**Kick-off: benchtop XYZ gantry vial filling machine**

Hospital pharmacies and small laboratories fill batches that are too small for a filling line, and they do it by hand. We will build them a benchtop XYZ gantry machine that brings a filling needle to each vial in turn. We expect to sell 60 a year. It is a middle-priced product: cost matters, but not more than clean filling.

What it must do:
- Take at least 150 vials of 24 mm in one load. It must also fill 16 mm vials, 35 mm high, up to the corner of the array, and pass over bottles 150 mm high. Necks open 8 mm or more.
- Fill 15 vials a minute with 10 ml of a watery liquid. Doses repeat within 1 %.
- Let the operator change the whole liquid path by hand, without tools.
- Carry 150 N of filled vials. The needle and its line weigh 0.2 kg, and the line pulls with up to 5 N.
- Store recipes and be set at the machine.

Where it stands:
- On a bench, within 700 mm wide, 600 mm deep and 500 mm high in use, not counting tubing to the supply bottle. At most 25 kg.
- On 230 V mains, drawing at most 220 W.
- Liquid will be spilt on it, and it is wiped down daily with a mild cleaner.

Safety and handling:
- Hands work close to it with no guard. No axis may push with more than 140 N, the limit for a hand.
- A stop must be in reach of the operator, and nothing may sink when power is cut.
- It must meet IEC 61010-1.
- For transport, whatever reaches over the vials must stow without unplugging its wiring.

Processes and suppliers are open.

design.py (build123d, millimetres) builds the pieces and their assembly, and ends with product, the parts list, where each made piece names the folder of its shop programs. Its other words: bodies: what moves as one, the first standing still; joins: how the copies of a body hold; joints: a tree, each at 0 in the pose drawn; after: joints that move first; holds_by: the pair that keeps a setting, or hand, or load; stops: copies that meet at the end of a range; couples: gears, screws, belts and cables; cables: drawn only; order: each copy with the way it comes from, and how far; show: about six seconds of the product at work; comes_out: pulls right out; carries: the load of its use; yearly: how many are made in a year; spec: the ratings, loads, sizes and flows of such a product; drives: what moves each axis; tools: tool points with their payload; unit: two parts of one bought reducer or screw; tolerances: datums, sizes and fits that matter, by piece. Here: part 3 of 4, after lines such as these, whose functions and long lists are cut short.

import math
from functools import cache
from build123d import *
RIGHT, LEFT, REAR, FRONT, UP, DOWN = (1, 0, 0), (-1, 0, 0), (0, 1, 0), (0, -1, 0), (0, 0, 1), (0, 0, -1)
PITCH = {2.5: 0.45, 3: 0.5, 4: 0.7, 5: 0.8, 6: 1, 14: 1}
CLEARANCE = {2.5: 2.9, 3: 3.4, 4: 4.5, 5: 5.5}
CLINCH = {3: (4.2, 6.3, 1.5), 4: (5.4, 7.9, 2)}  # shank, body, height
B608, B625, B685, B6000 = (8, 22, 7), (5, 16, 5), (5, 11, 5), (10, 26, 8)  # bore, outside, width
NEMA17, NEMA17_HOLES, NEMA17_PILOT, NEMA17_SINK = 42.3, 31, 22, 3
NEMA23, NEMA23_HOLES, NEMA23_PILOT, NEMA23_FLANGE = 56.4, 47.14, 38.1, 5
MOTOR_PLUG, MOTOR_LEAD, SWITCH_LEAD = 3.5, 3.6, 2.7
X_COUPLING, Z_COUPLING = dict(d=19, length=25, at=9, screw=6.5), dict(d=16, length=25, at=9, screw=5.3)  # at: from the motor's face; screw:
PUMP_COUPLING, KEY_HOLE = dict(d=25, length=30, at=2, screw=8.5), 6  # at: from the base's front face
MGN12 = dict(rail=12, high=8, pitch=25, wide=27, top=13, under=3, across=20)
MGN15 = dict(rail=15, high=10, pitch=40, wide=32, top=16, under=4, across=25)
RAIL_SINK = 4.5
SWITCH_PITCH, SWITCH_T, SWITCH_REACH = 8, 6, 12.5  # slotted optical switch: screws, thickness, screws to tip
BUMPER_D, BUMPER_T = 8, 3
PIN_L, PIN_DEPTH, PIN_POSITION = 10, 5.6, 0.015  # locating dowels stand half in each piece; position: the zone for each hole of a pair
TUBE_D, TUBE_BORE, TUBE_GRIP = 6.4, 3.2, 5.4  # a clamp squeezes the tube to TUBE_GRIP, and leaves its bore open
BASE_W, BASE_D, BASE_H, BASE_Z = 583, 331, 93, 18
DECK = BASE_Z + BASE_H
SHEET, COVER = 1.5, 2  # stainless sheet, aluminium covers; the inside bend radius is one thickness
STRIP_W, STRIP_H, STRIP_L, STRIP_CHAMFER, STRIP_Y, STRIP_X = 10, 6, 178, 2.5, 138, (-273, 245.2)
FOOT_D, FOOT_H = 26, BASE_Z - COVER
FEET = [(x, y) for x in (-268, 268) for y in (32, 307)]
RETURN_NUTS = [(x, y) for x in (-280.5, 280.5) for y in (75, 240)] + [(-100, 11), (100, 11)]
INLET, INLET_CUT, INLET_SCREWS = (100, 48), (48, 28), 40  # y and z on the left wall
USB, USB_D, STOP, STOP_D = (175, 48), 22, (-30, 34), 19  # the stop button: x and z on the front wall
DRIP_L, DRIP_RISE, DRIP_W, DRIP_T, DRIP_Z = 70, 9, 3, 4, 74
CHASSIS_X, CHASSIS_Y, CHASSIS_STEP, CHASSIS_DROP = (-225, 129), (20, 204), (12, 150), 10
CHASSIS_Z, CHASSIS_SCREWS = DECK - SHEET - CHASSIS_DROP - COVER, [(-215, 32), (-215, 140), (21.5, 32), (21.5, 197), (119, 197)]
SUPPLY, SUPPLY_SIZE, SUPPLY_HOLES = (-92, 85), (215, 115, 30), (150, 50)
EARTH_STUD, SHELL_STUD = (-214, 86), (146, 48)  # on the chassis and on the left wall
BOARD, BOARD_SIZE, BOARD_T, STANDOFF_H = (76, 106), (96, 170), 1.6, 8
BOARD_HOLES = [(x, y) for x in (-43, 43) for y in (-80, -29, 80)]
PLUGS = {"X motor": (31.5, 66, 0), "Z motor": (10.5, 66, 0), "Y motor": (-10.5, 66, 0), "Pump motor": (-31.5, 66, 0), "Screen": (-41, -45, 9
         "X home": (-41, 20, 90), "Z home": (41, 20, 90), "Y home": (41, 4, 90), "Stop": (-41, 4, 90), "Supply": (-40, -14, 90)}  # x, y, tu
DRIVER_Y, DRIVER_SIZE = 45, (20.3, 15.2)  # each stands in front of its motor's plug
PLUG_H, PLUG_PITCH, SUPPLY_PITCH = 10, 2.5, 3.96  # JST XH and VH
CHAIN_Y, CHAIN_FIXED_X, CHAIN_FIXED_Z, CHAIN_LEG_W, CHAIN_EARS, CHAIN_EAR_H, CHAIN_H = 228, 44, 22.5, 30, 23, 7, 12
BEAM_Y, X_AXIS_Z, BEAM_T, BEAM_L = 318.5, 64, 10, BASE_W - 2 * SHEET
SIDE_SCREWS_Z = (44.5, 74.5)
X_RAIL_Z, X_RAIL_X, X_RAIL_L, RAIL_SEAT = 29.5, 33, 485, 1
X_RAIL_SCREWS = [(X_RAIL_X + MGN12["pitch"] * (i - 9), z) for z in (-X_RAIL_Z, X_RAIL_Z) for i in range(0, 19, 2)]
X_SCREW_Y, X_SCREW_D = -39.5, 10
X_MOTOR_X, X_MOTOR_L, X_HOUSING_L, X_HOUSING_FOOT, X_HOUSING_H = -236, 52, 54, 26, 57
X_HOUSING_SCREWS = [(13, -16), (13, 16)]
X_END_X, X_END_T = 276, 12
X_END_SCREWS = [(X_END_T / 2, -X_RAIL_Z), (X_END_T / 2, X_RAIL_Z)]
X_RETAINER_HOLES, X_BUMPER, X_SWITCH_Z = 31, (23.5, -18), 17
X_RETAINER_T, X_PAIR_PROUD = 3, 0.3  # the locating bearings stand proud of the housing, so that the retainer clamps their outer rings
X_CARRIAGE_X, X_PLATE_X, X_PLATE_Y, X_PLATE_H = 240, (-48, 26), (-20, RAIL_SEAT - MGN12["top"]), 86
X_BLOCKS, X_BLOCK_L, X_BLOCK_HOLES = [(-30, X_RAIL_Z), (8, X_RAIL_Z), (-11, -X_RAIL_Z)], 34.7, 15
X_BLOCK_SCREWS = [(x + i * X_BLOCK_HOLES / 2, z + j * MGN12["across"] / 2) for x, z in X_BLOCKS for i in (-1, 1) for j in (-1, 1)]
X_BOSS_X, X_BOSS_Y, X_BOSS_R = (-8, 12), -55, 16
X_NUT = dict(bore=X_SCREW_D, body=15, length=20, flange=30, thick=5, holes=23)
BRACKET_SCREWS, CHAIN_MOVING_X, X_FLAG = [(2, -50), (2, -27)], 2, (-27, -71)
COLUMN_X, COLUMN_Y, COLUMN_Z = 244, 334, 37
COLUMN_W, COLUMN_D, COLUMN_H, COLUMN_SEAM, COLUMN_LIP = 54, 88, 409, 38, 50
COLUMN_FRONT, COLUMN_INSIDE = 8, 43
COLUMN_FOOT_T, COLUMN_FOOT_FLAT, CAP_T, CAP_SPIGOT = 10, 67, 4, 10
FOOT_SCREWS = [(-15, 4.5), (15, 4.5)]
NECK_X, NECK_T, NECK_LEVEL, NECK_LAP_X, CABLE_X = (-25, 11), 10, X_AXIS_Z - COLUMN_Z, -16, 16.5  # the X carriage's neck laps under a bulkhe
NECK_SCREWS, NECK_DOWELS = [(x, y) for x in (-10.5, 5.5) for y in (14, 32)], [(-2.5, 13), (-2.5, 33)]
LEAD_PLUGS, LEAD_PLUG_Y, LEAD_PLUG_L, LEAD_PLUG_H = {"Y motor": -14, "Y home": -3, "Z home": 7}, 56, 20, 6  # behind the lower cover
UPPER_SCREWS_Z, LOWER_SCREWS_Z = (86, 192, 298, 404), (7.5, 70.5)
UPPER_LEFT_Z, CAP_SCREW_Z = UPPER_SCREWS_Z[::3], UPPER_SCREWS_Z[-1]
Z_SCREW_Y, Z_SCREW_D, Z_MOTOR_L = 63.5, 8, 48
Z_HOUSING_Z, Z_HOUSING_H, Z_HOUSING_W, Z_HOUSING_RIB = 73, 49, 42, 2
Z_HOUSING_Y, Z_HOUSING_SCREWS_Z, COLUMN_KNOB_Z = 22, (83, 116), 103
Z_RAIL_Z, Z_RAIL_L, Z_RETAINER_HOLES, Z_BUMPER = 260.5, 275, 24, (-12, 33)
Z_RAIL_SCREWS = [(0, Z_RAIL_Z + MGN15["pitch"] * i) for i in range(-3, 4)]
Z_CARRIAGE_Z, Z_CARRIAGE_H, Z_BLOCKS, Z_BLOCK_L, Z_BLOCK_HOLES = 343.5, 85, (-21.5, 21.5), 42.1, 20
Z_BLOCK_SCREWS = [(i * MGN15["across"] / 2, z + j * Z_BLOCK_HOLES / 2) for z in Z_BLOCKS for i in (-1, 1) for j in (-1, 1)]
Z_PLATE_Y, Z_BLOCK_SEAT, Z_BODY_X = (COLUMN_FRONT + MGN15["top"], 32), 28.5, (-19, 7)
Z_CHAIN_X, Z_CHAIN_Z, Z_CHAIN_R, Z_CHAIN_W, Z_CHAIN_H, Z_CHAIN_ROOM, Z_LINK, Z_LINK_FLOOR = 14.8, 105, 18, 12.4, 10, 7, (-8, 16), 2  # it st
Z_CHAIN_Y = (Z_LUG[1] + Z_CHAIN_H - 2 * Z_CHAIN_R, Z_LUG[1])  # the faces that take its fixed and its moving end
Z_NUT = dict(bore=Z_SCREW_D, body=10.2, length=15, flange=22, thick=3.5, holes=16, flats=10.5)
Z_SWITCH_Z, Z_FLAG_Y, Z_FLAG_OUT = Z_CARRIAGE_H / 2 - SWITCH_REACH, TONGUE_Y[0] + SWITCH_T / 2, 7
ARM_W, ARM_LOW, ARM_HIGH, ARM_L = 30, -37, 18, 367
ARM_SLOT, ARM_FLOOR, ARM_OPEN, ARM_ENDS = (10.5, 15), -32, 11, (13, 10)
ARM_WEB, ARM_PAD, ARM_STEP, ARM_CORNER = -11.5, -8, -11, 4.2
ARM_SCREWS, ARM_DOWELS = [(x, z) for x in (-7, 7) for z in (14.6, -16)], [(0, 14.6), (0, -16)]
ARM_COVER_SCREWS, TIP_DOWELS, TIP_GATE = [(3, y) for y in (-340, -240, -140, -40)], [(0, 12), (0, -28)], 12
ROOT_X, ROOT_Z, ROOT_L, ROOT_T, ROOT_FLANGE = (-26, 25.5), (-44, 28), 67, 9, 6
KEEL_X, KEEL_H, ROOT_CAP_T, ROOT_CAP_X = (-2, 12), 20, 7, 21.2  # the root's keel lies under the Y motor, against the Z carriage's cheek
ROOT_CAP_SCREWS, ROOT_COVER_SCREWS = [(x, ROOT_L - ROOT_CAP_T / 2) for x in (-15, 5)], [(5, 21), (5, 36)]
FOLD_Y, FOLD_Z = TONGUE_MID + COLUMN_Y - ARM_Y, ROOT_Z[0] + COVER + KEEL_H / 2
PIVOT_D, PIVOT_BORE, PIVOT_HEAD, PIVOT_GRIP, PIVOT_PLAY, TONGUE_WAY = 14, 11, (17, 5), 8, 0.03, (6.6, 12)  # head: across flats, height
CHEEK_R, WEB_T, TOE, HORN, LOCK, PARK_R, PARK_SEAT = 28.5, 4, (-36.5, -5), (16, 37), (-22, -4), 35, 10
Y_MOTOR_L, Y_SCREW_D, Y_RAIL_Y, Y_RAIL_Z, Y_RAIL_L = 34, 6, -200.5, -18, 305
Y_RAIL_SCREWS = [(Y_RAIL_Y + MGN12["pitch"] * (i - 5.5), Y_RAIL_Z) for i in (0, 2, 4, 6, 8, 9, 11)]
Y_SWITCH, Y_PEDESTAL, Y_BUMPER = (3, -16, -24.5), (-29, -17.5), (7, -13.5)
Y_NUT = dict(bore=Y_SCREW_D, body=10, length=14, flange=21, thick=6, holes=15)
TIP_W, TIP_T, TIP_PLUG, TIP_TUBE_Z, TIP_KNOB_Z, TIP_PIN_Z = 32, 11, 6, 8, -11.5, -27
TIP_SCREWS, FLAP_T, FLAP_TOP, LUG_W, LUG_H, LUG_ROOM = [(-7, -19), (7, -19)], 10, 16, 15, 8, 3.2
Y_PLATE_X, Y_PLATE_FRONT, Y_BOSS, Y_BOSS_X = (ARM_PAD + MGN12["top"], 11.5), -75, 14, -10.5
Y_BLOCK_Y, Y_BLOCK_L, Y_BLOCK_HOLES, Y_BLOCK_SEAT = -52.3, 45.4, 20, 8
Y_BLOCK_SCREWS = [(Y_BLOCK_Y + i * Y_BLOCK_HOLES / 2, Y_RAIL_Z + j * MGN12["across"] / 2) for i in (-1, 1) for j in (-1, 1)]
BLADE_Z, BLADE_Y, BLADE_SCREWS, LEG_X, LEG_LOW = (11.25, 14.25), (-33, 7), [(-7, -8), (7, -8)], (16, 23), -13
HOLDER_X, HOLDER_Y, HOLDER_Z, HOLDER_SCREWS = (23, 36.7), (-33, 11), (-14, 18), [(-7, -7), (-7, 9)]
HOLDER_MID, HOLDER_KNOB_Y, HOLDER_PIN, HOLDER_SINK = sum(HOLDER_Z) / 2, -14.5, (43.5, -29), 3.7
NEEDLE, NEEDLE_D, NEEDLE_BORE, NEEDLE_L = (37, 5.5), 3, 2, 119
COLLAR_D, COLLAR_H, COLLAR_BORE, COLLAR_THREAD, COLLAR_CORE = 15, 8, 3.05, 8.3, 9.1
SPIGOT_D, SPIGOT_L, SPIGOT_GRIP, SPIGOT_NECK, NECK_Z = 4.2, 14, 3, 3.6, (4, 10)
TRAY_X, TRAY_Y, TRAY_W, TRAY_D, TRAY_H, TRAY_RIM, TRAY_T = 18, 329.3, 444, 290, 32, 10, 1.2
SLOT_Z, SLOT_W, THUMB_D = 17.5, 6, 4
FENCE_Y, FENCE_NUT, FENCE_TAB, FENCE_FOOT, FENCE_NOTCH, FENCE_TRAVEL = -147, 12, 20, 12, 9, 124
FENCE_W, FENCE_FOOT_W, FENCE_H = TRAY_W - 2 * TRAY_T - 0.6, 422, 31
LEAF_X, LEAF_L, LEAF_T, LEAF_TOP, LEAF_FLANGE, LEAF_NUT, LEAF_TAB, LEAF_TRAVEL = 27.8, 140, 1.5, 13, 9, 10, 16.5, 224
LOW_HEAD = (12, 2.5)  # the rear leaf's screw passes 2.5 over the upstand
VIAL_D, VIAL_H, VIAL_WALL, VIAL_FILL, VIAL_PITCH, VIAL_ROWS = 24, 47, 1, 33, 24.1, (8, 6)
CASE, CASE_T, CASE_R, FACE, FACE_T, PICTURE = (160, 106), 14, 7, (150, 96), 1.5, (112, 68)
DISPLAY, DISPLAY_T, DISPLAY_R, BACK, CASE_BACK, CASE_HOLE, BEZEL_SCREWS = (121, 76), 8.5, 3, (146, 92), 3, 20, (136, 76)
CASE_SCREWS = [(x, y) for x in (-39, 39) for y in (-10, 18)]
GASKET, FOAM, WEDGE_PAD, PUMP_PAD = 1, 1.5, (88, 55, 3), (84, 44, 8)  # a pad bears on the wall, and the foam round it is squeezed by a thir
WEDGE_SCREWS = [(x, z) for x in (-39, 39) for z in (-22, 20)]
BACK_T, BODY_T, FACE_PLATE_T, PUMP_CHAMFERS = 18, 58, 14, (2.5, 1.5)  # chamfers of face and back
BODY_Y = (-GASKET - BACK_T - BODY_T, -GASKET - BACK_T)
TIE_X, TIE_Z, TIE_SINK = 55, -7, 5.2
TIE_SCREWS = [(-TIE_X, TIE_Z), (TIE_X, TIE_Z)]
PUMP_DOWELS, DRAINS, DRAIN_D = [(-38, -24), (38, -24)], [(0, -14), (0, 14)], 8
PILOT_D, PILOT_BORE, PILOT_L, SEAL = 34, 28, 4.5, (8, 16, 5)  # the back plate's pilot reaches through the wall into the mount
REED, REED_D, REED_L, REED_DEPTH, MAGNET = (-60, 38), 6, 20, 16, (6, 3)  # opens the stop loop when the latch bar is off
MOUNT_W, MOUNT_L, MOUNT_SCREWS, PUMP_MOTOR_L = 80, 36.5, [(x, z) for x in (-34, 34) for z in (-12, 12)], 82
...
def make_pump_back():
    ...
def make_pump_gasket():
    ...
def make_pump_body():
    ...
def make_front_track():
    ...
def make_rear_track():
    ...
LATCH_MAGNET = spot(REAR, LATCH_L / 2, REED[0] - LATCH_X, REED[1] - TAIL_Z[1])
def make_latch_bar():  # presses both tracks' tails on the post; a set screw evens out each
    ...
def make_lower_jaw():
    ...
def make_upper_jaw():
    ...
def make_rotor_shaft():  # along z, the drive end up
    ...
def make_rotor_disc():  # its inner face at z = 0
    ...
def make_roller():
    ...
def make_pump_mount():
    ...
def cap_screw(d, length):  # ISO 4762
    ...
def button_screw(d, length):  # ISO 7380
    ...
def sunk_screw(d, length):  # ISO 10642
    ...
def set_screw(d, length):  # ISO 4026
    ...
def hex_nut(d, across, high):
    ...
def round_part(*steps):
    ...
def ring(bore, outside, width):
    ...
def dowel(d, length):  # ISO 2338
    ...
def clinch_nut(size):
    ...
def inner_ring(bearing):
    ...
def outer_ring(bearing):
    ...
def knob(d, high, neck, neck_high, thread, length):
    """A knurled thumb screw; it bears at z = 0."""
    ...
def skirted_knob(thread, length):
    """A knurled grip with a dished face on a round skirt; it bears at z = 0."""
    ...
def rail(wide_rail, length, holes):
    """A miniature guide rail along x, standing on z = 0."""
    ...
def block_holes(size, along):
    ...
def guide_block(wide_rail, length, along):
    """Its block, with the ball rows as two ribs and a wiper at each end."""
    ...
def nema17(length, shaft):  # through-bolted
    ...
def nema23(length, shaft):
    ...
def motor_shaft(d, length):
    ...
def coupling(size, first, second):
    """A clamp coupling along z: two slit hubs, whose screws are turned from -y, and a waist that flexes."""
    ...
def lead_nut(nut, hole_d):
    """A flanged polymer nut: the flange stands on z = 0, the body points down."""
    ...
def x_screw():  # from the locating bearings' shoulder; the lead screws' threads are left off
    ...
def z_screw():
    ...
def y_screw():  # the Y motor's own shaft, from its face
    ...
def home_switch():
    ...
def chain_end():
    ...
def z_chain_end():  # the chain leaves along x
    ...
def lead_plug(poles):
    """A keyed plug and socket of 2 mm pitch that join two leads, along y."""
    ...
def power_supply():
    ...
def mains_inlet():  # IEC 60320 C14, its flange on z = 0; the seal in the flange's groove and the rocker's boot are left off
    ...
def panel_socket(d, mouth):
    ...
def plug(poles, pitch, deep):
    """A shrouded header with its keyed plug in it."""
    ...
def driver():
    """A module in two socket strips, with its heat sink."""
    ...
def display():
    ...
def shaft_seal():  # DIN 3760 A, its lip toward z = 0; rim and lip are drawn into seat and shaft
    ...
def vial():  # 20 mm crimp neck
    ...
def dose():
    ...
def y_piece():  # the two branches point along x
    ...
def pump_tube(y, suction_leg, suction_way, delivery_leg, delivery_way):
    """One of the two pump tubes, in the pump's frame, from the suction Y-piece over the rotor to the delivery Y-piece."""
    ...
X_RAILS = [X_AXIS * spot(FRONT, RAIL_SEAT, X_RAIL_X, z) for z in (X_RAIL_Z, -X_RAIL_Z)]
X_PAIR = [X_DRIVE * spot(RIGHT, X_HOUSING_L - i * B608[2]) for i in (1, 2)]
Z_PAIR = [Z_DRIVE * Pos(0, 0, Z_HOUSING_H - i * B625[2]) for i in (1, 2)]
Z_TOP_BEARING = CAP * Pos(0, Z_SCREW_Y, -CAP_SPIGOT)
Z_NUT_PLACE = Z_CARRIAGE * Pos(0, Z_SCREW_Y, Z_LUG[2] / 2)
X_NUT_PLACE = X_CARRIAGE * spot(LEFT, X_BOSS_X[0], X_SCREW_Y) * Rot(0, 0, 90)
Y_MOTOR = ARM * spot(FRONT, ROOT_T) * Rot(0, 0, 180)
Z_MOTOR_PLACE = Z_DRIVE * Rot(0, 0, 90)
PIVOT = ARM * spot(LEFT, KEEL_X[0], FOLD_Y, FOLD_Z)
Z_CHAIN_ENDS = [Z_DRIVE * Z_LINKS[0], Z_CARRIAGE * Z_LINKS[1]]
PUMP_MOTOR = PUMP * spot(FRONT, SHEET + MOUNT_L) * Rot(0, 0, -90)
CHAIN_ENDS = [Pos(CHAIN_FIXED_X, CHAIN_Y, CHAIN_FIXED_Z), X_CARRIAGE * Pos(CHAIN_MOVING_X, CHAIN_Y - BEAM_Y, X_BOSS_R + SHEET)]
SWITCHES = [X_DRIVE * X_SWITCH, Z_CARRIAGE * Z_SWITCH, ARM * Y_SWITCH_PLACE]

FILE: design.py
BUMPERS = [X_DRIVE * spot(LEFT, X_HOUSING_FOOT, *X_BUMPER), X_END * spot(RIGHT, 0, *X_BUMPER),
           COLUMN * spot(DOWN, Z_HOUSING_Z + Z_HOUSING_H, *Z_BUMPER), Z_CARRIAGE * spot(DOWN, Z_CARRIAGE_H / 2, *Z_BUMPER),
           ARM * spot(FRONT, ARM_ENDS[0] - ARM_L, *Y_BUMPER), ARM * spot(REAR, -ARM_ENDS[1], *Y_BUMPER)]
DISCS = [ROTOR * spot(REAR, HUB_L / 2) * Rot(0, 0, 180), ROTOR * spot(FRONT, -HUB_L / 2)]
ROLLER_BEARINGS = [ROTOR * s for way in (REAR, FRONT) for s in spots(way, way[1] * HUB_L / 2, ROLLER_POINTS)]
ROTOR_BEARINGS = [PUMP * spot(REAR, BODY_Y[1]), PUMP * spot(FRONT, BODY_Y[0])]
LEFT_WALL = [BASE * spot(LEFT, -BASE_W / 2, *p) for p in (INLET, USB)]
STOP_PLACE = BASE * spot(FRONT, 0, *STOP)
EARTHS = [spot(DOWN, CHASSIS_Z, *EARTH_STUD), BASE * spot(RIGHT, SHEET - BASE_W / 2, *SHELL_STUD)]
SUPPLY_PLACE = spot(DOWN, CHASSIS_Z, *SUPPLY)
BOARD_PLACE = Pos(*BOARD, CHASSIS_Z + COVER - STANDOFF_H) * Rot(0, 180, 0)
BOARD_TOP = BOARD_PLACE * Pos(0, 0, BOARD_T)
REED_PLACE = PUMP * spot(REAR, -GASKET - REED_DEPTH, *REED)
PLUG_AT = {name: BOARD_TOP * Pos(x, y, 0) * Rot(0, 0, turn) for name, (x, y, turn) in PLUGS.items()}
LATCH = ROTOR * Pos(LATCH_X, 0, TAIL_Z[1])
COLLAR = CARRIAGE * Pos(*NEEDLE, HOLDER_Z[1])
SPIGOT = COLLAR * Pos(0, 0, COLLAR_H)
VIALS = [TRAY * Pos(TRAY_W / 2 - TRAY_T - VIAL_PITCH * (i + 0.5), -TRAY_T - VIAL_PITCH * (j + 0.5), TRAY_T) for j in range(VIAL_ROWS[1]) for i in range(VIAL_ROWS[0])]

if __name__ == "__main__":
    bumper = round_part((0, 0), (BUMPER_D, 0), (BUMPER_D - 1.3, -BUMPER_T), (0, -BUMPER_T))
    foot = round_part((0, -10), (5, -10), (5, 0), (FOOT_D, 0), (FOOT_D - 3, 1 - FOOT_H), (FOOT_D - 5, -FOOT_H), (0, -FOOT_H))
    thumb_screw, clamp_knob = knob(13, 14, 8, 4, THUMB_D, 6), skirted_knob(4, 20)
    weld_stud = round_part((0, 0), (8, 0), (8, CHASSIS_DROP), (4, CHASSIS_DROP), (4, 2), (0, 2))
    strip, leaf, disc, roller = make_tray_strip(), make_fence_leaf(), make_rotor_disc(), make_roller()
    switch, link, z_link, fork = home_switch(), chain_end(), z_chain_end(), y_piece()
    assembly = Compound(children=[
        BASE * make_base_shell(),  # Base shell-1
        *[Pos(x, STRIP_Y, DECK) * strip for x in STRIP_X],  # Tray strip
        BASE * spot(LEFT, -BASE_W / 2, INLET[0], DRIP_Z) * Rot(0, 0, 180) * make_drip_rail(),  # Drip rail-1
        *[BASE * s * clinch_nut(4) for s in spots(UP, SHEET, RETURN_NUTS)],  # Shell nut
        BASE * make_bottom_plate(),  # Bottom plate-1
        *[BASE * s * button_screw(4, 8) for s in spots(DOWN, -COVER, RETURN_NUTS + BEAM_FOOT_SCREWS)],  # Bottom screw
        *[BASE * s * foot for s in spots(UP, -COVER, FEET)],  # Foot
        *[BASE * s * button_screw(5, 10) for s in spots(UP, 0, FEET)],  # Foot screw
        *[s * weld_stud for s in spots(DOWN, DECK - SHEET, CHASSIS_SCREWS)],  # Chassis stud
        Pos(0, 0, CHASSIS_Z) * make_chassis(),  # Chassis-1
        *[s * button_screw(4, 8) for s in spots(DOWN, CHASSIS_Z, CHASSIS_SCREWS)],  # Chassis screw
        SUPPLY_PLACE * power_supply(),  # Power supply-1
        *[s * button_screw(4, 6) for s in spots(UP, CHASSIS_Z + COVER, SUPPLY_SCREWS)],  # Supply screw
        *[s * ring(3, CLINCH[3][0], STANDOFF_H) for s in spots(DOWN, CHASSIS_Z + COVER, BOARD_SCREWS)],  # Standoff
        BOARD_PLACE * make_control_board(),  # Control board-1
        *[BOARD_TOP * s * button_screw(3, 6) for s in spots(UP, 0, BOARD_HOLES)],  # Board screw
        *[PLUG_AT[name] * plug(4, PLUG_PITCH, 5.75) for name in ("X motor", "Z motor", "Y motor", "Pump motor", "Screen")],  # Four-pole plug
        *[PLUG_AT[name] * plug(3, PLUG_PITCH, 5.75) for name in ("X home", "Z home", "Y home")],  # Three-pole plug
        *[BOARD_TOP * Pos(PLUGS[f"{axis} motor"][0], DRIVER_Y, 0) * driver() for axis in ("X", "Z", "Y", "Pump")],  # Driver
        *[PLUG_AT[name] * plug(2, PLUG_PITCH, 5.75) for name in ("Stop", "Guard")],  # Stop plug
        PLUG_AT["Supply"] * plug(2, SUPPLY_PITCH, 8.5),  # Supply plug-1
        *[place * Pos(0, 0, -sheet) * round_part((0, 0), (4, 0), (4, 11.5), (3.1, 12), (0, 12)) for place, sheet in zip(EARTHS, (COVER, SHEET))],  # Earth stud
        *[place * ring(4.3, 8, 0.8) for place in EARTHS],  # Earth washer
        *[place * Pos(0, 0, 0.8) * hex_nut(4, 7, 3.2) for place in EARTHS],  # Earth nut
        LEFT_WALL[0] * mains_inlet(),  # Mains inlet-1
        *[LEFT_WALL[0] * spot(DOWN, -SHEET, 0, y) * clinch_nut(3) for y in both(INLET_SCREWS)],  # Inlet nut
        *[LEFT_WALL[0] * Pos(0, y, 2) * button_screw(3, 6) for y in both(INLET_SCREWS)],  # Inlet screw
        LEFT_WALL[1] * panel_socket(USB_D, (13, 6)),  # USB socket-1
        LEFT_WALL[1] * spot(DOWN, -SHEET) * hex_nut(USB_D, 26, 3),  # USB nut-1
        STOP_PLACE * round_part((0, -30), (STOP_D, -30), (STOP_D, 0), (STOP_D + 3, 0), (STOP_D + 3, 1), (STOP_D, 2), (15, 2), (15, -6), (0, -6)),  # Stop switch-1
        STOP_PLACE * round_part((0, -6), (14.8, -6), (14.8, 3), (12, 4), (0, 4)),  # Stop button-1
        STOP_PLACE * spot(DOWN, -SHEET) * hex_nut(STOP_D, 22, 3),  # Stop nut-1
        *[place * link for place in CHAIN_ENDS],  # Chain end
        *[place * s * button_screw(3, 8) for place, under in zip(CHAIN_ENDS, (COVER, SHEET)) for s in spots(DOWN, -under, CHAIN_SCREWS)],  # Chain screw

        X_AXIS * make_x_beam(),  # X beam-1
        *[s * cap_screw(4, 10) for way in (RIGHT, LEFT) for s in spots(way, way[0] * BASE_W / 2, [(BEAM_Y + BEAM_T / 2, z) for z in SIDE_SCREWS_Z])],  # Side screw
        *[place * rail(False, X_RAIL_L, 19) for place in X_RAILS],  # X rail
        *[X_AXIS * s * cap_screw(3, 8) for s in spots(FRONT, RAIL_SEAT - MGN12["high"] + RAIL_SINK, X_RAIL_SCREWS)],  # X rail screw

        *[X_CARRIAGE * s * guide_block(False, X_BLOCK_L, X_BLOCK_HOLES) for s in spots(FRONT, RAIL_SEAT, X_BLOCKS)],  # X block
        X_CARRIAGE * make_x_carriage(),  # X carriage-1
        *[X_CARRIAGE * s * cap_screw(3, 8) for s in spots(FRONT, X_PLATE_Y[0] + 3, X_BLOCK_SCREWS)],  # X block screw
        X_CARRIAGE * Pos(0, 0, X_BOSS_R) * make_chain_bracket(),  # Chain bracket-1
        *[X_CARRIAGE * s * button_screw(3, 6) for s in spots(UP, X_BOSS_R + SHEET, BRACKET_SCREWS)],  # Bracket screw
        X_DRIVE * make_x_housing(),  # X housing-1
        X_END * make_x_end_block(),  # X end block-1
        *[X_AXIS * s * sunk_screw(4, 20) for s in spots(REAR, BEAM_T, shifted(X_HOUSING_SCREWS, X_MOTOR_X, 0) + shifted(X_END_SCREWS, X_END_X, 0))],  # Beam screw
        X_DRIVE * spot(RIGHT, X_HOUSING_L) * x_screw(),  # X screw-1
        X_NUT_PLACE * lead_nut(X_NUT, CLEARANCE[3]),  # X nut-1
        *[X_NUT_PLACE * s * cap_screw(3, 12) for s in spots(UP, X_NUT["thick"], nut_screws(X_NUT))],  # X nut screw
        *[place * inner_ring(B608) for place in (*X_PAIR, X_END * spot(RIGHT, 0))],  # X bearing inner
        *[place * outer_ring(B608) for place in (*X_PAIR, X_END * spot(RIGHT, 0))],  # X bearing outer
        X_DRIVE * spot(RIGHT, X_HOUSING_L) * Rot(0, 0, 90) * make_x_retainer(),  # X retainer-1
        *[X_DRIVE * s * button_screw(3, 8) for s in spots(RIGHT, X_HOUSING_L + X_RETAINER_T, X_RETAINER_SCREWS)],  # X retainer screw
        X_PAIR[1] * Pos(0, 0, -4) * hex_nut(8, 13, 4),  # X locknut-1
        X_DRIVE * spot(RIGHT, X_COUPLING["at"]) * coupling(X_COUPLING, 6.35, 6.35),  # X coupling-1
        X_DRIVE * spot(RIGHT, 0) * Rot(0, 0, -90) * nema23(X_MOTOR_L, 6.35),  # X motor-1
        X_DRIVE * spot(RIGHT, 0) * motor_shaft(6.35, 20.6),  # X motor shaft-1
        *[X_DRIVE * s * cap_screw(4, 12) for s in spots(LEFT, -NEMA23_FLANGE, square(NEMA23_HOLES))],  # X motor screw
        *[place * switch for place in SWITCHES],  # Home switch
        *[s * cap_screw(3, 12) for place in SWITCHES for s in switch_screws(place, SWITCH_T)],  # Switch screw
        *[place * bumper for place in BUMPERS],  # Bumper

        COLUMN * make_column(),  # Column-1
        *[COLUMN * s * dowel(4, PIN_L) for s in spots(UP, NECK_LEVEL + (NECK_T - PIN_L) / 2, NECK_DOWELS)],  # Neck dowel
        *[COLUMN * s * cap_screw(5, 20) for s in spots(DOWN, NECK_LEVEL - NECK_T / 2, NECK_SCREWS)],  # Neck screw
        COLUMN * make_column_foot(),  # Column foot-1
        *[COLUMN * s * sunk_screw(3, 16) for s in spots(DOWN, -COLUMN_FOOT_T, FOOT_SCREWS)],  # Column foot screw
        COLUMN * Pos(LEAD_PLUGS["Y motor"], LEAD_PLUG_Y, 0) * lead_plug(4),  # Motor lead plug-1
        *[COLUMN * Pos(LEAD_PLUGS[name], LEAD_PLUG_Y, 0) * lead_plug(3) for name in ("Y home", "Z home")],  # Switch lead plug
        COLUMN * make_upper_cover(),  # Upper cover-1
        COLUMN * make_lower_cover(),  # Lower cover-1
        *[COLUMN * s * sunk_screw(2.5, 5) for s in cover_screws(COLUMN_W / 2, UPPER_SCREWS_Z + LOWER_SCREWS_Z, UPPER_LEFT_Z + LOWER_SCREWS_Z)],  # Cover screw
        CAP * make_column_cap(),  # Column cap-1
        COLUMN * spot(FRONT, 0, 0, CAP_SCREW_Z) * sunk_screw(2.5, 16),  # Cap front screw-1
        COLUMN * spot(REAR, COLUMN_D, 0, CAP_SCREW_Z) * sunk_screw(2.5, 10),  # Cap rear screw-1
        CAP * Pos(0, Z_FLAG_Y, -CAP_SPIGOT - Z_FLAG_OUT) * dowel(3, 16),  # Z flag-1
        COLUMN * spot(REAR, COLUMN_FRONT, 0, Z_RAIL_Z) * Rot(0, 0, 90) * rail(True, Z_RAIL_L, 7),  # Z rail-1
        *[COLUMN * s * cap_screw(3, 10) for s in spots(REAR, COLUMN_FRONT + MGN15["high"] - RAIL_SINK, Z_RAIL_SCREWS)],  # Z rail screw
        *[Z_CARRIAGE * spot(REAR, COLUMN_FRONT, 0, z) * Rot(0, 0, 90) * guide_block(True, Z_BLOCK_L, Z_BLOCK_HOLES) for z in Z_BLOCKS],  # Z block
        Z_CARRIAGE * make_z_carriage(),  # Z carriage-1
        *[Z_CARRIAGE * s * cap_screw(3, 8) for s in spots(REAR, Z_BLOCK_SEAT, Z_BLOCK_SCREWS)],  # Z block screw
        Z_DRIVE * make_z_housing(),  # Z housing-1
        *[COLUMN * spot(LEFT, -COLUMN_W / 2, Z_HOUSING_Y, z) * sunk_screw(4, 16) for z in Z_HOUSING_SCREWS_Z],  # Z housing screw
        COLUMN * spot(LEFT, -COLUMN_W / 2, Z_HOUSING_Y, COLUMN_KNOB_Z) * knob(14, 22, 9, 10, 4, 16),  # Column knob-1
        Z_DRIVE * Pos(0, 0, Z_HOUSING_H) * z_screw(),  # Z screw-1
        Z_NUT_PLACE * lead_nut(Z_NUT, CLEARANCE[3]),  # Z nut-1
        *[Z_NUT_PLACE * s * cap_screw(3, 10) for s in spots(UP, Z_NUT["thick"], nut_screws(Z_NUT))],  # Z nut screw
        *[place * inner_ring(B625) for place in (*Z_PAIR, Z_TOP_BEARING)],  # Z bearing inner
        *[place * outer_ring(B625) for place in (*Z_PAIR, Z_TOP_BEARING)],  # Z bearing outer
        Z_DRIVE * Pos(0, 0, Z_HOUSING_H) * make_z_retainer(),  # Z retainer-1
        *[Z_DRIVE * Pos(x, 0, Z_HOUSING_H + SHEET) * cap_screw(3, 8) for x in both(Z_RETAINER_HOLES)],  # Z retainer screw
        Z_PAIR[1] * Pos(0, 0, -2.5) * hex_nut(5, 8, 2.5),  # Z locknut-1
        Z_DRIVE * Pos(0, 0, Z_COUPLING["at"]) * Rot(0, 0, 180) * coupling(Z_COUPLING, 5, 4),  # Z coupling-1
        Z_MOTOR_PLACE * nema17(Z_MOTOR_L, 5),  # Z motor-1
        Z_DRIVE * motor_shaft(5, 20),  # Z motor shaft-1
        *[Z_DRIVE * s * cap_screw(3, 50) for s in spots(DOWN, NEMA17_SINK - Z_MOTOR_L, square(NEMA17_HOLES))],  # Z motor screw
        *[place * z_link for place in Z_CHAIN_ENDS],  # Z chain end
        *[s * sunk_screw(2.5, 6) for place in Z_CHAIN_ENDS for s in link_screws(place, Z_LINK_FLOOR)],  # Z chain screw

        ARM * make_arm_root(),  # Arm root-1
        PIVOT * make_pivot(),  # Pivot-1
        ARM * spot(LEFT, KEEL_X[0], FOLD_Y + LOCK[0], FOLD_Z + LOCK[1]) * cap_screw(5, 25),  # Lock screw-1
        ARM * make_root_cover(),  # Root cover-1
        *[ARM * s * sunk_screw(2.5, 8) for s in spots(DOWN, ROOT_Z[0], ROOT_COVER_SCREWS)],  # Root cover screw
        ARM * make_root_cap(),  # Root cap-1
        *[ARM * s * sunk_screw(2.5, 8) for s in spots(DOWN, ROOT_Z[0], ROOT_CAP_SCREWS)],  # Root cap screw
        ARM * make_arm_beam(),  # Arm beam-1
        *[place * s * dowel(3, PIN_L) for place, points in ((ARM, ARM_DOWELS), (TIP, TIP_DOWELS)) for s in spots(REAR, -PIN_L / 2, points)],  # Arm dowel
        *[ARM * s * cap_screw(3, 12) for s in spots(REAR, ROOT_T - 3.2, ARM_SCREWS)],  # Arm screw
        ARM * make_arm_cover(),  # Arm cover-1
        *[ARM * s * sunk_screw(2.5, 5) for s in spots(DOWN, ARM_LOW, ARM_COVER_SCREWS)],  # Arm cover screw
        ARM * spot(RIGHT, ARM_PAD, Y_RAIL_Y, Y_RAIL_Z) * rail(False, Y_RAIL_L, 12),  # Y rail-1
        *[ARM * s * cap_screw(3, 8) for s in spots(RIGHT, ARM_PAD + MGN12["high"] - RAIL_SINK, Y_RAIL_SCREWS)],  # Y rail screw
        CARRIAGE * spot(RIGHT, ARM_PAD, Y_BLOCK_Y, Y_RAIL_Z) * guide_block(False, Y_BLOCK_L, Y_BLOCK_HOLES),  # Y block-1
        Y_MOTOR * nema17(Y_MOTOR_L, Y_SCREW_D),  # Y motor-1
        Y_MOTOR * y_screw(),  # Y screw-1
        CARRIAGE * spot(REAR, 0) * lead_nut(Y_NUT, 3),  # Y nut-1
        *[ARM * s * cap_screw(3, 35) for s in spots(REAR, ROOT_T + Y_MOTOR_L - NEMA17_SINK, square(NEMA17_HOLES))],  # Y motor screw
        *[CARRIAGE * s * cap_screw(3, 20) for s in spots(FRONT, -Y_BOSS, nut_screws(Y_NUT))],  # Y nut screw
        TIP * spot(FRONT, 0) * inner_ring(B625),  # Y bearing inner-1
        TIP * spot(FRONT, 0) * outer_ring(B625),  # Y bearing outer-1
        TIP * make_tip_cap(),  # Tip cap-1
        *[TIP * s * cap_screw(3, 16) for s in spots(FRONT, 3.5 - TIP_T, TIP_SCREWS)],  # Tip screw
        TIP * make_tube_flap(),  # Tube flap-1
        TIP * spot(RIGHT, -ARM_W / 2, TIP_PIN_Y, TIP_PIN_Z) * dowel(3, 30),  # Flap pin-1
        TIP * spot(FRONT, -TIP_T - FLAP_T, 0, TIP_KNOB_Z) * clamp_knob,  # Clamp knob-1

        CARRIAGE * make_y_carriage(),  # Y carriage-1
        *[CARRIAGE * s * cap_screw(3, 6) for s in spots(RIGHT, Y_BLOCK_SEAT, Y_BLOCK_SCREWS)],  # Y block screw
        CARRIAGE * make_needle_bracket(),  # Needle bracket-1
        *[CARRIAGE * s * sunk_screw(3, 8) for s in spots(UP, BLADE_Z[1], BLADE_SCREWS)],  # Blade screw
        CARRIAGE * make_needle_block(),  # Needle block-1
        *[CARRIAGE * s * cap_screw(3, 16) for s in spots(RIGHT, HOLDER_X[1] - HOLDER_SINK, HOLDER_SCREWS)],  # Needle block screw
        CARRIAGE * make_needle_flap(),  # Needle flap-1
        CARRIAGE * Pos(*HOLDER_PIN, HOLDER_Z[0] + 1) * dowel(3, 30),  # Flap pin-2
        CARRIAGE * spot(RIGHT, NEEDLE_FLAP_X[1], HOLDER_KNOB_Y, HOLDER_MID) * clamp_knob,  # Clamp knob-2
        COLLAR * make_needle_collar(),  # Needle collar-1
        COLLAR * COLLAR_SCREW * set_screw(3, 6),  # Collar screw-1
        SPIGOT * make_needle_spigot(),  # Needle spigot-1
        SPIGOT * Pos(0, 0, SPIGOT_GRIP) * make_needle(),  # Needle-1

        TRAY * make_tray(),  # Tray-1
        FENCE * make_long_fence(),  # Long fence-1
        *[place * leaf for place in (REAR_LEAF, FRONT_LEAF)],  # Fence leaf
        *[FENCE * spot(way, -way[0] * (FENCE_W / 2 - TRAY_T), -FENCE_NUT, SLOT_Z) * clinch_nut(4) for way in (LEFT, RIGHT)],  # Fence nut
        *[place * spot(FRONT, -LEAF_T, -LEAF_NUT, 0) * clinch_nut(4) for place in (REAR_LEAF, FRONT_LEAF)],  # Fence nut
        *[FENCE * spot(way, way[0] * TRAY_W / 2, -FENCE_NUT, SLOT_Z) * thumb_screw for way in (RIGHT, LEFT)],  # Thumb screw
        FRONT_LEAF * spot(REAR, TRAY_T, -LEAF_NUT, 0) * thumb_screw,  # Thumb screw-3
        REAR_LEAF * spot(REAR, TRAY_T, -LEAF_NUT, 0) * knob(*LOW_HEAD, 10, 0.1, THUMB_D, 6),  # Low thumb screw-1
        *[place * vial() for place in VIALS],  # Vial
        *[place * dose() for place in VIALS],  # Dose

        WEDGE * make_screen_gasket(),  # Screen gasket-1
        WEDGE * make_screen_wedge(),  # Screen wedge-1
        *[WEDGE * s * button_screw(4, 10) for s in spots(REAR, GASKET + SHEET, WEDGE_SCREWS)],  # Wedge screw
        SCREEN * Pos(0, 0, -CASE_T) * make_screen_back(),  # Screen back-1
        SCREEN * make_screen_case(),  # Screen case-1
        *[SCREEN * s * button_screw(3, 8) for s in spots(DOWN, -CASE_T, square(*BEZEL_SCREWS))],  # Bezel screw
        *[SCREEN * s * sunk_screw(3, 10) for s in spots(UP, CASE_BACK - CASE_T, CASE_SCREWS)],  # Case screw
        SCREEN * display(),  # Display-1
        SCREEN * Pos(0, 0, -FACE_T) * make_display_gasket(),  # Display gasket-1
        SCREEN * make_screen_front(),  # Screen front-1

        PUMP * Pos(0, -GASKET, 0) * make_pump_gasket(),  # Pump gasket-1
        PUMP * Pos(0, BODY_Y[1], 0) * make_pump_back(),  # Pump back-1
        PUMP * spot(REAR, -SEAL[2]) * shaft_seal(),  # Shaft seal-1
        REED_PLACE * round_part((0, 0), (REED_D, 0), (REED_D, REED_L), (0, REED_L)),  # Reed switch-1
        ROTOR * make_pump_body(),  # Pump body-1
        PUMP * Pos(0, BODY_Y[0], 0) * make_pump_face(),  # Pump face-1
        *[ROTOR * s * dowel(TRACK_PIN_D, TRACK_PIN_L) for s in spots(REAR, -TRACK_PIN_L / 2, PUMP_DOWELS)],  # Pump dowel
        *[PUMP * s * cap_screw(5, 80) for s in spots(FRONT, BODY_Y[0] - FACE_PLATE_T + TIE_SINK, TIE_SCREWS)],  # Tie screw
        ROTOR * spot(REAR, -TRACK_PIN_L / 2, *TRACK_PIN) * dowel(TRACK_PIN_D, TRACK_PIN_L),  # Track pin-1
        *[ROTOR * spot(way, way[1] * (BODY_T / 2 - STOP_PIN_OUT), *STOP_PIN) * dowel(STOP_PIN_D, PIN_L) for way in (REAR, FRONT)],  # Track stop pin
        ROTOR * Pos(0, -TRACK_Y, 0) * make_front_track(),  # Front track-1
        ROTOR * Pos(0, TRACK_Y, 0) * make_rear_track(),  # Rear track-1
        LATCH * make_latch_bar(),  # Latch bar-1
        LATCH * LATCH_MAGNET * Pos(0, 0, -MAGNET[1] - 0.2) * round_part((0, 0), (MAGNET[0], 0), MAGNET, (0, MAGNET[1])),  # Latch magnet-1
        *[LATCH * Pos(0, y, 25) * set_screw(5, 25) for y in LATCH_SETS],  # Latch set screw
        LATCH * Pos(0, 0, LATCH_H) * knob(20, 11.5, 10, 7.5, 5, LATCH_SCREW_L),  # Latch screw-1
        ROTOR * make_lower_jaw(),  # Lower jaw-1
        ROTOR * JAW * make_upper_jaw(),  # Upper jaw-1
        ROTOR * JAW * Pos(0, 0, JAW_H) * knob(22, 8, 10, 1.5, 4, 20),  # Jaw knob-1
        ROTOR * spot(REAR, 0) * Rot(0, 0, 180) * make_rotor_shaft(),  # Rotor shaft-1
        *[place * disc for place in DISCS],  # Rotor disc
        *[place * s * sunk_screw(3, 12) for place in DISCS for s in spots(UP, DISC_T, DISC_SCREWS)],  # Disc screw
        *[ROTOR * s * roller for s in spots(REAR, 0, ROLLER_POINTS)],  # Roller
        *[place * inner_ring(B685) for place in ROLLER_BEARINGS],  # Roller bearing inner
        *[place * outer_ring(B685) for place in ROLLER_BEARINGS],  # Roller bearing outer
        *[place * inner_ring(B6000) for place in ROTOR_BEARINGS],  # Rotor bearing inner
        *[place * outer_ring(B6000) for place in ROTOR_BEARINGS],  # Rotor bearing outer
        PUMP * Pos(0, SHEET, 0) * make_pump_mount(),  # Pump mount-1
        *[PUMP * s * cap_screw(5, 50) for s in spots(REAR, SHEET + MOUNT_L, MOUNT_SCREWS)],  # Mount screw
        PUMP * spot(REAR, PUMP_COUPLING["at"]) * Rot(0, 0, 180) * coupling(PUMP_COUPLING, DRIVE_D, DRIVE_D),  # Pump coupling-1
        PUMP_MOTOR * nema23(PUMP_MOTOR_L, DRIVE_D),  # Pump motor-1
        PUMP_MOTOR * motor_shaft(DRIVE_D, 20.6),  # Pump motor shaft-1
        *[PUMP * s * cap_screw(4, 12) for s in spots(REAR, SHEET + MOUNT_L + NEMA23_FLANGE, square(NEMA23_HOLES))],  # Pump motor screw
        PUMP * pump_tube(TUBES_Y[0], 1, [(350, -41, 19), (312, -56, 37)], -1, [(80, -55, 48), (60, -44, 24)]),  # Front pump tube-1
        PUMP * pump_tube(TUBES_Y[1], -1, [(346, -20, 20), (311, -31, 37)], 1, [(60, -31, 52)]),  # Rear pump tube-1
        *[place * fork for place in (SUCTION_Y, DELIVERY_Y)],  # Y-piece
    ])


# ======== Product

def every(name, last, first=1):
    return [f"{name}-{i}" for i in range(first, last + 1)]


def one(*names):
    return [f"{name}-1" for name in names]


def made(name, material, finish):
    threads = {"threads": MADE_THREADS[name]} if name in MADE_THREADS else {}
    return {name: {"folder": name.lower().replace(" ", "_"), "material": material, "finish": finish, **threads}}


def bought(what, material, finish, grams=None, **more):
    return {"bought": what, "material": material, "finish": finish, **({"grams": grams} if grams else {}), **more}


def standard(what):
    return {"bought": what, "finish": "stainless steel"}


def pin_holes(places):
    """Reamed holes for a pair of dowels."""
    return {"features": [{"at": point(place, 0, 0, -PIN_DEPTH / 2), "size": "H7", "position": PIN_POSITION} for place in places]}


def thread(male, d, start, end, pitch=None):
    return {"male": male, "d": d, "pitch": pitch or PITCH[d], "from": start, "to": end}


def tapped_holes(d, points, start, end):
    return [thread(False, d, [*p, start], [*p, end]) for p in points]


def stud(d, length):
    return [thread(True, d, [0, 0, 0], [0, 0, -length])]


def put(copies, way=None, travel=60, **more):
    copies = [copies] if isinstance(copies, str) else copies
    return {"put": copies, **({"from": way, "travel": travel} if way else {}), **more}


def fit(copy, *path):
    return {"put": [copy] if isinstance(copy, str) else copy, "path": path}


def bearing(name, i):
    return [f"{name} bearing inner-{i}", f"{name} bearing outer-{i}"]


def point(place, *at):
    return [round(v, 2) for v in (place * Pos(*at)).position]


def heading(place, way):
    return [round(v, 3) for v in (place * Pos(*way)).position - place.position]


def at_plug(name, way=DOWN, side=0):
    return ["base", point(PLUG_AT[name], side, 0, PLUG_H), way]


def at_display(side):
    return ["base", point(SCREEN, side, 0, CASE_BACK - CASE_T), heading(SCREEN, UP)]


def over_vial(column, row):
    way = VIALS[row * VIAL_ROWS[0] + column].position - COLLAR.position
    return {"X": round(way.X, 1), "Y": round(way.Y, 1)}


def on(body, *points):
    return [[body, *p] if len(p) == 2 else [body, p] for p in points]


def within(body, place, *points):
    """As on, with the points given from a place that isn't turned."""
    return on(body, *[(point(place, *p[0]), p[1]) if len(p) == 2 else point(place, *p) for p in points])


def at_motor(body, place, frame, length, way):
    return [body, point(place, 0, -frame / 2 - MOTOR_PLUG, 4.5 - length), way]


def cable(d, finish, *through):
    return {"d": d, "finish": finish, "through": through}


CHAIN_LOW, CHAIN_HIGH = [point(place, 0, 0, CHAIN_H / 2 + 1)[2] for place in CHAIN_ENDS]
CHAIN_BEND_X, CHAIN_TOP_X = CHAIN_FIXED_X - 14, X_CARRIAGE_X + CHAIN_MOVING_X
Z_LEGS_Y, Z_LOOP = (Z_CHAIN_Y[0] - Z_CHAIN_H / 2, Z_CHAIN_Y[1] + Z_CHAIN_H / 2), Z_CARRIAGE_Z + Z_LINK[1] + 7


def through_chain(dy, dz, dx, lift):
    """A lead's way through the chain and the neck's slot into the column: its place in the chain, and in the column's window."""
    y, x = CHAIN_Y + dy, COLUMN_X + CABLE_X + dx
    return [*on("base", ((CHAIN_FIXED_X + 30, y, CHAIN_LOW + dz), LEFT), ((CHAIN_BEND_X, y, CHAIN_LOW + dz), LEFT)),
            *on("column", ((CHAIN_BEND_X, y, CHAIN_HIGH - dz), RIGHT), ((CHAIN_TOP_X + 10, y, CHAIN_HIGH - dz), RIGHT), ((x + 8, CHAIN_Y + 22, CHAIN_HIGH - dz), REAR),
                ((x + 1, BEAM_Y + X_SCREW_Y, X_AXIS_Z + 14 + lift), (0, 1, -0.5)), ((x, BEAM_Y, X_AXIS_Z + lift), REAR), ((x, COLUMN_Y + COLUMN_FRONT, X_AXIS_Z + lift), REAR))]


def at_lead_plug(name, end):
    return within("column", COLUMN, ((LEAD_PLUGS[name], LEAD_PLUG_Y + end * LEAD_PLUG_L / 2, LEAD_PLUG_H / 2), REAR))


def over_z_loop(dx, out, start, end):
    """A way through the Z chain, from one height in the column to another on the Z carriage; out: toward the outside of the bend."""
    x, fixed, moving = Z_CHAIN_X + dx, Z_LEGS_Y[0] - out, Z_LEGS_Y[1] + out
    return [*within("column", COLUMN, ((x, fixed, start), UP), ((x, fixed, Z_LOOP), UP)), *within("arm", COLUMN, ((x, moving, Z_LOOP), DOWN), ((x, moving, Z_CARRIAGE_Z + end), DOWN))]


def up_column(name, reach, dx, out):
    """A lead's way from its plug on the column's foot, past the bulkhead and through the Z chain."""
    turn = within("column", COLUMN, ((LEAD_PLUGS[name] + 16) / 2, 66 + reach, 10), ((16 + dx, 62, 17 - out), FRONT), ((16 + dx, 33 - out, 36), UP))
    return [*at_lead_plug(name, 1), *turn, *over_z_loop(dx, out, Z_CHAIN_Z + Z_LINK[0], Z_LINK[0])]

def into_root(dz):
    """From the Z chain through the tongue and the hollow pivot."""
    y, z = PIVOT_AT[0], PIVOT_AT[1] + dz
    return within("arm", Z_CARRIAGE, (18, 66, z - 7), ((Z_BODY_X[1], y, z), LEFT), ((CHEEK_X[0] + PIVOT_GRIP - PIVOT_L - PIVOT_HEAD[1], y, z), LEFT))


SUPPLY_POLES = [point(SUPPLY_PLACE, 8 - SUPPLY_SIZE[0] / 2, y, 18) for y in (-40, -30, -20, 20, 30)]  # L, N, earth, minus, plus
INLET_POLES = [point(LEFT_WALL[0], x, 0, -52) for x in (-15, -5, 10)]
TUBE_CLAMP = point(TIP, 0, -TIP_T, TIP_TUBE_Z)
Z_CLEAR, Z_DIP, DOSE_TURN = -130, -158, 1440  # both channels give about 2.8 ml a turn: four turns fill a vial

STEEL, FREE_STEEL, ALLOY, SHEET_ALLOY, ACETAL = "stainless steel 304", "stainless steel 303", "aluminium 6061-T6", "aluminium 5052-H32", "acetal (POM)"
BRUSHED, SATIN, BLACK, SILICONE, LEAD = "stainless steel", "aluminium", "black plastic", "#c4e0ee plastic", "dark grey plastic"
X_GUIDE, Z_GUIDE, Y_GUIDE = "linear guide MGN12C, rail 485", "linear guide MGN15C, rail 275", "linear guide MGN12H, rail 305"
X_SET, Z_SET = "lead screw 10 x 10 with anti-backlash polymer nut, ends machined", "lead screw 8 x 4 with anti-backlash polymer nut, ends machined"
Y_SET = "NEMA 17 stepper motor 24 V 1.2 A 0.3 N m, through-bolted, with integral lead screw 6 x 10 and polymer nut"
X_MOTOR, Z_MOTOR, P_MOTOR = "NEMA 23 stepper motor 24 V 1.5 A 0.9 N m", "NEMA 17 stepper motor 24 V 1.5 A 0.5 N m, through-bolted", "NEMA 23 stepper motor 24 V 2 A 2.2 N m"
STOP_SET = "latching push button M19, red, normally closed, 24 V 2 A, IP65"
SCREWS = {
    "ISO4762 M3x6": ["Y block screw"], "ISO4762 M3x10": ["Z rail screw", "Z nut screw"], "ISO4762 M3x16": ["Tip screw", "Needle block screw"],
    "ISO4762 M3x8": ["X rail screw", "X block screw", "Z block screw", "Z retainer screw", "Y rail screw"],
    "ISO4762 M3x12": ["X nut screw", "Switch screw", "Arm screw"], "ISO4762 M3x20": ["Y nut screw"], "ISO4762 M3x35": ["Y motor screw"], "ISO4762 M3x50": ["Z motor screw"],
    "ISO4762 M4x10": ["Side screw"], "ISO4762 M4x12": ["X motor screw", "Pump motor screw"],
    "ISO4762 M5x20": ["Neck screw"], "ISO4762 M5x25": ["Lock screw"], "ISO4762 M5x50": ["Mount screw"], "ISO4762 M5x80": ["Tie screw"],
    "ISO7380 M3x6": ["Board screw", "Inlet screw", "Bracket screw"], "ISO7380 M3x8": ["X retainer screw", "Chain screw", "Bezel screw"],
    "ISO7380 M5x10": ["Foot screw"], "ISO7380 M4x6": ["Supply screw"], "ISO7380 M4x8": ["Bottom screw", "Chassis screw"], "ISO7380 M4x10": ["Wedge screw"],
    "ISO10642 M2.5x5": ["Cover screw", "Arm cover screw"], "ISO10642 M2.5x6": ["Z chain screw"], "ISO10642 M2.5x8": ["Root cover screw", "Root cap screw"],
    "ISO10642 M2.5x10": ["Cap rear screw"], "ISO10642 M2.5x16": ["Cap front screw"], "ISO10642 M3x8": ["Blade screw"], "ISO10642 M3x10": ["Case screw"],
    "ISO10642 M3x12": ["Disc screw"], "ISO10642 M3x16": ["Column foot screw"], "ISO10642 M4x16": ["Z housing screw"], "ISO10642 M4x20": ["Beam screw"],
    "ISO4026 M3x6": ["Collar screw"], "ISO4026 M5x25": ["Latch set screw"], "ISO4032 M4": ["Earth nut"], "ISO4035 M8x1": ["X locknut"], "ISO4035 M5": ["Z locknut"],
    "ISO2338 3x10": ["Arm dowel"], "ISO2338 4x10": ["Neck dowel", "Track stop pin"], "ISO2338 6x70": ["Track pin", "Pump dowel"], "MAGNET 6x3": ["Latch magnet"],
    "STANDOFF M3x8": ["Standoff"],
    "BEARING 608": ["X bearing inner", "X bearing outer"], "BEARING 625": ["Z bearing inner", "Z bearing outer", "Y bearing inner", "Y bearing outer"],
    "BEARING 685": ["Roller bearing inner", "Roller bearing outer"], "BEARING 6000": ["Rotor bearing inner", "Rotor bearing outer"]}
HARD_CLINCH = {"Inlet nut": "CLINCH M3", "Shell nut": "CLINCH M4", "Fence nut": "CLINCH M4", "Earth stud": "STUD M4x12"}  # hardened, for stainless sheet (types SP and FH4)
MADE = [
    (STEEL, BRUSHED, ["Base shell", "Drip rail", "Tray strip", "Tray", "Long fence", "Fence leaf", "Chain bracket", "X retainer", "Z retainer"]),
    (ALLOY, SATIN, ["X beam", "X housing", "X end block", "X carriage", "Column", "Column foot", "Z carriage", "Arm beam", "Y carriage", "Needle bracket", "Screen case",
                    "Screen wedge", "Pump face", "Pump back", "Pump body", "Pump mount", "Front track", "Rear track", "Latch bar", "Rotor disc"]),
    (ALLOY, "#1c1c1e anodised aluminium", ["Arm root", "Z housing"]), (ALLOY, "#6f8794 anodised aluminium", ["Lower jaw", "Upper jaw"]),
    (SHEET_ALLOY, SATIN, ["Bottom plate", "Chassis", "Screen back", "Upper cover", "Lower cover", "Root cover", "Arm cover"]),
    (ACETAL, BLACK, ["Column cap", "Root cap", "Tip cap", "Tube flap", "Needle block", "Needle flap"]),
    (FREE_STEEL, BRUSHED, ["Rotor shaft", "Roller", "Pivot"]), ("stainless steel 316", BRUSHED, ["Needle", "Needle spigot", "Needle collar"]),
    ("foam", "black rubber", ["Pump gasket", "Screen gasket", "Display gasket"]), ("acrylic", "#4a4e54 plastic", ["Screen front"]), ("FR4", "green", ["Control board"])]
MADE_THREADS = {"Pivot": [thread(True, PIVOT_D, [0, 0, -PIVOT_L], [0, 0, PIVOT_GRIP + 2 - PIVOT_L])],
                "Z carriage": [thread(False, PIVOT_D, [CHEEK_X[0], *PIVOT_AT], [CHEEK_X[0] + PIVOT_GRIP + 1.6, *PIVOT_AT])]}
ON_BOARD = every("Four-pole plug", 5) + every("Three-pole plug", 3) + every("Driver", 4) + every("Stop plug", 2) + one("Supply plug")
LEAD_PLUG_IDS = one("Motor lead plug") + every("Switch lead plug", 2)
VIAL_COUNT, ROLLER_IDS = len(VIALS), range(1, ROLLERS + 1)
LATCH_OUT, KNOB_OUT = [360 * LATCH_LIFT / PITCH[size] for size in (5, 4)]

product = {
    "name": "XYZ vial filler",
    "yearly": 60,
    "pieces": {
        **{k: v for material, finish, names in MADE for name in names for k, v in made(name, material, finish).items()},
        **{name: standard(what) for what, names in SCREWS.items() for name in names},
        **{name: bought(what, "stainless steel 420", BRUSHED) for name, what in HARD_CLINCH.items()},
        "Foot": bought("rubber foot 26 x 16 with M5 steel insert", "rubber", "black rubber", 14, threads=[thread(False, 5, [0, 0, 0], [0, 0, -10])]),
        "Z flag": bought("grooved pin ISO 8741 3 x 16", FREE_STEEL, BRUSHED), "Flap pin": bought("grooved pin ISO 8740 3 x 30", FREE_STEEL, BRUSHED),
        "Driver": bought("TMC5160 stepper driver module 8 to 35 V 3 A, external MOSFETs, SPI, with heat sink and socket strips", "FR4", "#24262b plastic", 8),
        "Earth washer": bought("toothed lock washer DIN 6798 A M4", STEEL, BRUSHED),
        "Chassis stud": bought("tapped weld stud 8 x 10, M4", STEEL, BRUSHED, 3, threads=[thread(False, 4, [0, 0, CHASSIS_DROP], [0, 0, 2])]),
        "Shaft seal": bought("shaft seal DIN 3760 A 8 x 16 x 5, FKM", "rubber", "black rubber", 1),
        "Reed switch": bought("reed switch 6 x 20, 24 V 0.5 A, closed by its magnet", "PA6", BLACK, 2),
        "Motor lead plug": bought("keyed wire-to-wire plug and socket, 2 mm pitch, 4 poles, 2 A, in a self-adhesive clip", "PA6", "white plastic", 1),
        "Switch lead plug": bought("keyed wire-to-wire plug and socket, 2 mm pitch, 3 poles, 2 A, in a self-adhesive clip", "PA6", "white plastic", 1),
        "Z chain end": bought("end link of a micro energy chain 7 x 7 inside, R18, that opens along its back", "PA6", BLACK, 2),
        "Bumper": {"bought": "FOOT 8x3", "finish": "black rubber"},
        "Thumb screw": bought("knurled thumb screw 13 with M4 x 6 stud", "PA6", BLACK, 3, threads=stud(THUMB_D, 6)),
        "Low thumb screw": bought("low knurled screw 12 x 2.5 with M4 x 6 stud", STEEL, BRUSHED, 3, threads=stud(THUMB_D, 6)),
        "Clamp knob": bought("knurled knob with skirt 24 and M4 x 20 stud", "PA6", BLACK, 7, threads=stud(4, 20)),
        "Jaw knob": bought("knurled knob 22 with M4 x 20 stud", "PA6", BLACK, 6, threads=stud(4, 20)),
        "Column knob": bought("knurled thumb screw 14 with M4 x 16 stud", "PA6", BLACK, 5, threads=stud(4, 16)),
        "Latch screw": bought("knurled screw DIN 464 M5 x 50", STEEL, BRUSHED, 22, threads=stud(5, LATCH_SCREW_L)),
        "X rail": bought(X_GUIDE, "stainless steel 420", BRUSHED, 315),
        "X block": bought(X_GUIDE, "stainless steel 420", BRUSHED, 34, threads=tapped_holes(3, block_holes(MGN12, X_BLOCK_HOLES), MGN12["top"], MGN12["top"] - 4.2)),
        "Z rail": bought(Z_GUIDE, "stainless steel 420", BRUSHED, 290),
        "Z block": bought(Z_GUIDE, "stainless steel 420", BRUSHED, 59, threads=tapped_holes(3, block_holes(MGN15, Z_BLOCK_HOLES), MGN15["top"], MGN15["top"] - 4.2)),
        "Y rail": bought(Y_GUIDE, "stainless steel 420", BRUSHED, 198),
        "Y block": bought(Y_GUIDE, "stainless steel 420", BRUSHED, 54, threads=tapped_holes(3, block_holes(MGN12, Y_BLOCK_HOLES), MGN12["top"], MGN12["top"] - 4.2)),
        "X screw": bought(X_SET, FREE_STEEL, BRUSHED, 255, threads=[thread(True, 8, [0, 0, -13], [0, 0, -19.5], 1)]),
        "X nut": bought(X_SET, ACETAL, BLACK, 8),
        "Z screw": bought(Z_SET, FREE_STEEL, BRUSHED, 95, threads=[thread(True, 5, [0, 0, -9], [0, 0, -14.5])]),
        "Z nut": bought(Z_SET, ACETAL, BLACK, 3),
        "Y motor": bought(Y_SET, "mild steel S235", "blackened steel", 210),
        "Y screw": bought(Y_SET, FREE_STEEL, BRUSHED, 85),
        "Y nut": bought(Y_SET, ACETAL, BLACK, 3, threads=tapped_holes(3, nut_screws(Y_NUT), 0, Y_NUT["thick"])),
        "X motor": bought(X_MOTOR, "mild steel S235", "blackened steel", 640), "X motor shaft": bought(X_MOTOR, FREE_STEEL, BRUSHED),
        "Z motor": bought(Z_MOTOR, "mild steel S235", "blackened steel", 340),
        "Z motor shaft": bought(Z_MOTOR, FREE_STEEL, BRUSHED),
        "Pump motor": bought(P_MOTOR, "mild steel S235", "blackened steel", 1050), "Pump motor shaft": bought(P_MOTOR, FREE_STEEL, BRUSHED),
        "X coupling": bought("flexible clamp coupling 19 x 25, bores 6.35", ALLOY, SATIN, 16),
        "Z coupling": bought("flexible clamp coupling 16 x 25, bores 5 and 4", ALLOY, SATIN, 11),
        "Pump coupling": bought("flexible clamp coupling 25 x 30, bores 8, 4 N m", ALLOY, SATIN, 33),
        "Home switch": bought("slotted optical switch 5 to 24 V, PM-U25 size", "PBT-GF30", BLACK, 3),
        "Chain end": bought("end link of an energy chain 14 x 12 inside, that opens along its back", "PA6", BLACK, 3, threads=tapped_holes(3, CHAIN_SCREWS, 0, CHAIN_EAR_H)),
        "Power supply": bought("enclosed power supply 100-240 V to 24 V 200 W", SHEET_ALLOY, SATIN, 660, threads=tapped_holes(4, square(*SUPPLY_HOLES), 0, 6)),
        "Mains inlet": bought("IEC C14 mains inlet 250 V 4 A with switch, fuse, filter and panel seal, IP54", "PA6-GF30 V0", BLACK, 75),
        "USB socket": bought("USB-A panel socket M22", "PA6", BLACK, 15, threads=[thread(True, USB_D, [0, 0, 0], [0, 0, -20], 1)]),
        "USB nut": bought("panel nut M22 x 1", "PA6", BLACK, 1, threads=[thread(False, USB_D, [0, 0, 0], [0, 0, 3], 1)]),
        "Stop switch": bought(STOP_SET, FREE_STEEL, BRUSHED, 22, threads=[thread(True, STOP_D, [0, 0, 0], [0, 0, -14], 1)]), "Stop button": bought(STOP_SET, "PA6", "red plastic", 2),
        "Stop nut": bought("panel nut M19 x 1", "brass C360", "chrome", 3, threads=[thread(False, STOP_D, [0, 0, 0], [0, 0, 3], 1)]),
        "Four-pole plug": bought("JST XH header and plug, 4 poles, 3 A", "PA6", "white plastic", 0.6),
        "Three-pole plug": bought("JST XH header and plug, 3 poles, 3 A", "PA6", "white plastic", 0.5),
        "Stop plug": bought("JST XH header and plug, 2 poles, 3 A", "PA6", "white plastic", 0.4),
        "Supply plug": bought("JST VH header and plug, 2 poles, 10 A", "PA6", "white plastic", 1.2),
        "Display": bought("5 inch touch display 800 x 480, 5 V 2 W, with serial and USB ports", "glass", "#3b8db3 plastic", 130),
        "Front pump tube": bought("platinum-cured silicone tube 3.2 x 1.6, front", "silicone", SILICONE, tube=TUBE_D),
        "Rear pump tube": bought("platinum-cured silicone tube 3.2 x 1.6, rear", "silicone", SILICONE, tube=TUBE_D),
        "Y-piece": bought("barbed Y-piece for 3.2 mm tube", ACETAL, "white plastic", 1),
        "Vial": bought("glass vial 24 x 47 and its dose", "glass", "clear", 10, prop=True),
        "Dose": bought("glass vial 24 x 47 and its dose", "water", "#1478d2 plastic", 12, prop=True)},
    "bodies": {
        "base": one("Base shell"),
        "column": [*one("X carriage", "Chain bracket", "X nut", "Column", "Column foot", "Upper cover", "Lower cover", "Column cap", "Cap front screw", "Cap rear screw",
                        "Z flag", "Z rail", "Z housing", "Column knob", "Z retainer", "Z motor", "Z chain end", "Motor lead plug"), *every("Z housing screw", 2),
                   *every("X block", 3), *every("X block screw", 12), *every("Bracket screw", 2), "Chain end-2", *every("Chain screw", 4, 3), *every("X nut screw", 2),
                   *every("Neck screw", 4), *every("Neck dowel", 2), *every("Column foot screw", 2), *every("Cover screw", 10), *every("Z rail screw", 7),
                   *every("Z bearing outer", 3), *every("Z retainer screw", 2), *every("Z motor screw", 4), *every("Z chain screw", 2), *every("Switch lead plug", 2), "Bumper-3"],
        # For shipping, with Z down, Y at the tip and the root cover off, the pivot is eased and the lock screw taken out. The arm swings up to the horn,
        # and the same screw goes through the root's lug into the tongue. The arm stands here clamped for work, as one body with the Z carriage
        "arm": [*one("Z carriage", "Z nut", "Arm root", "Pivot", "Lock screw", "Root cover", "Root cap", "Arm beam", "Arm cover", "Y rail", "Y motor", "Y bearing outer", "Tip cap"),
                *every("Z block", 2), *every("Z block screw", 8), *every("Z nut screw", 2), *every("Home switch", 3, 2), *every("Switch screw", 6, 3), "Z chain end-2",
                *every("Z chain screw", 4, 3), *every("Root cover screw", 2), *every("Root cap screw", 2), *every("Arm screw", 4), *every("Arm dowel", 4),
                *every("Arm cover screw", 4), *every("Y rail screw", 7), *every("Y motor screw", 4), *every("Tip screw", 2), *every("Bumper", 6, 4)],
        "tube flap": one("Tube flap", "Flap pin"), "tip knob": one("Clamp knob"),
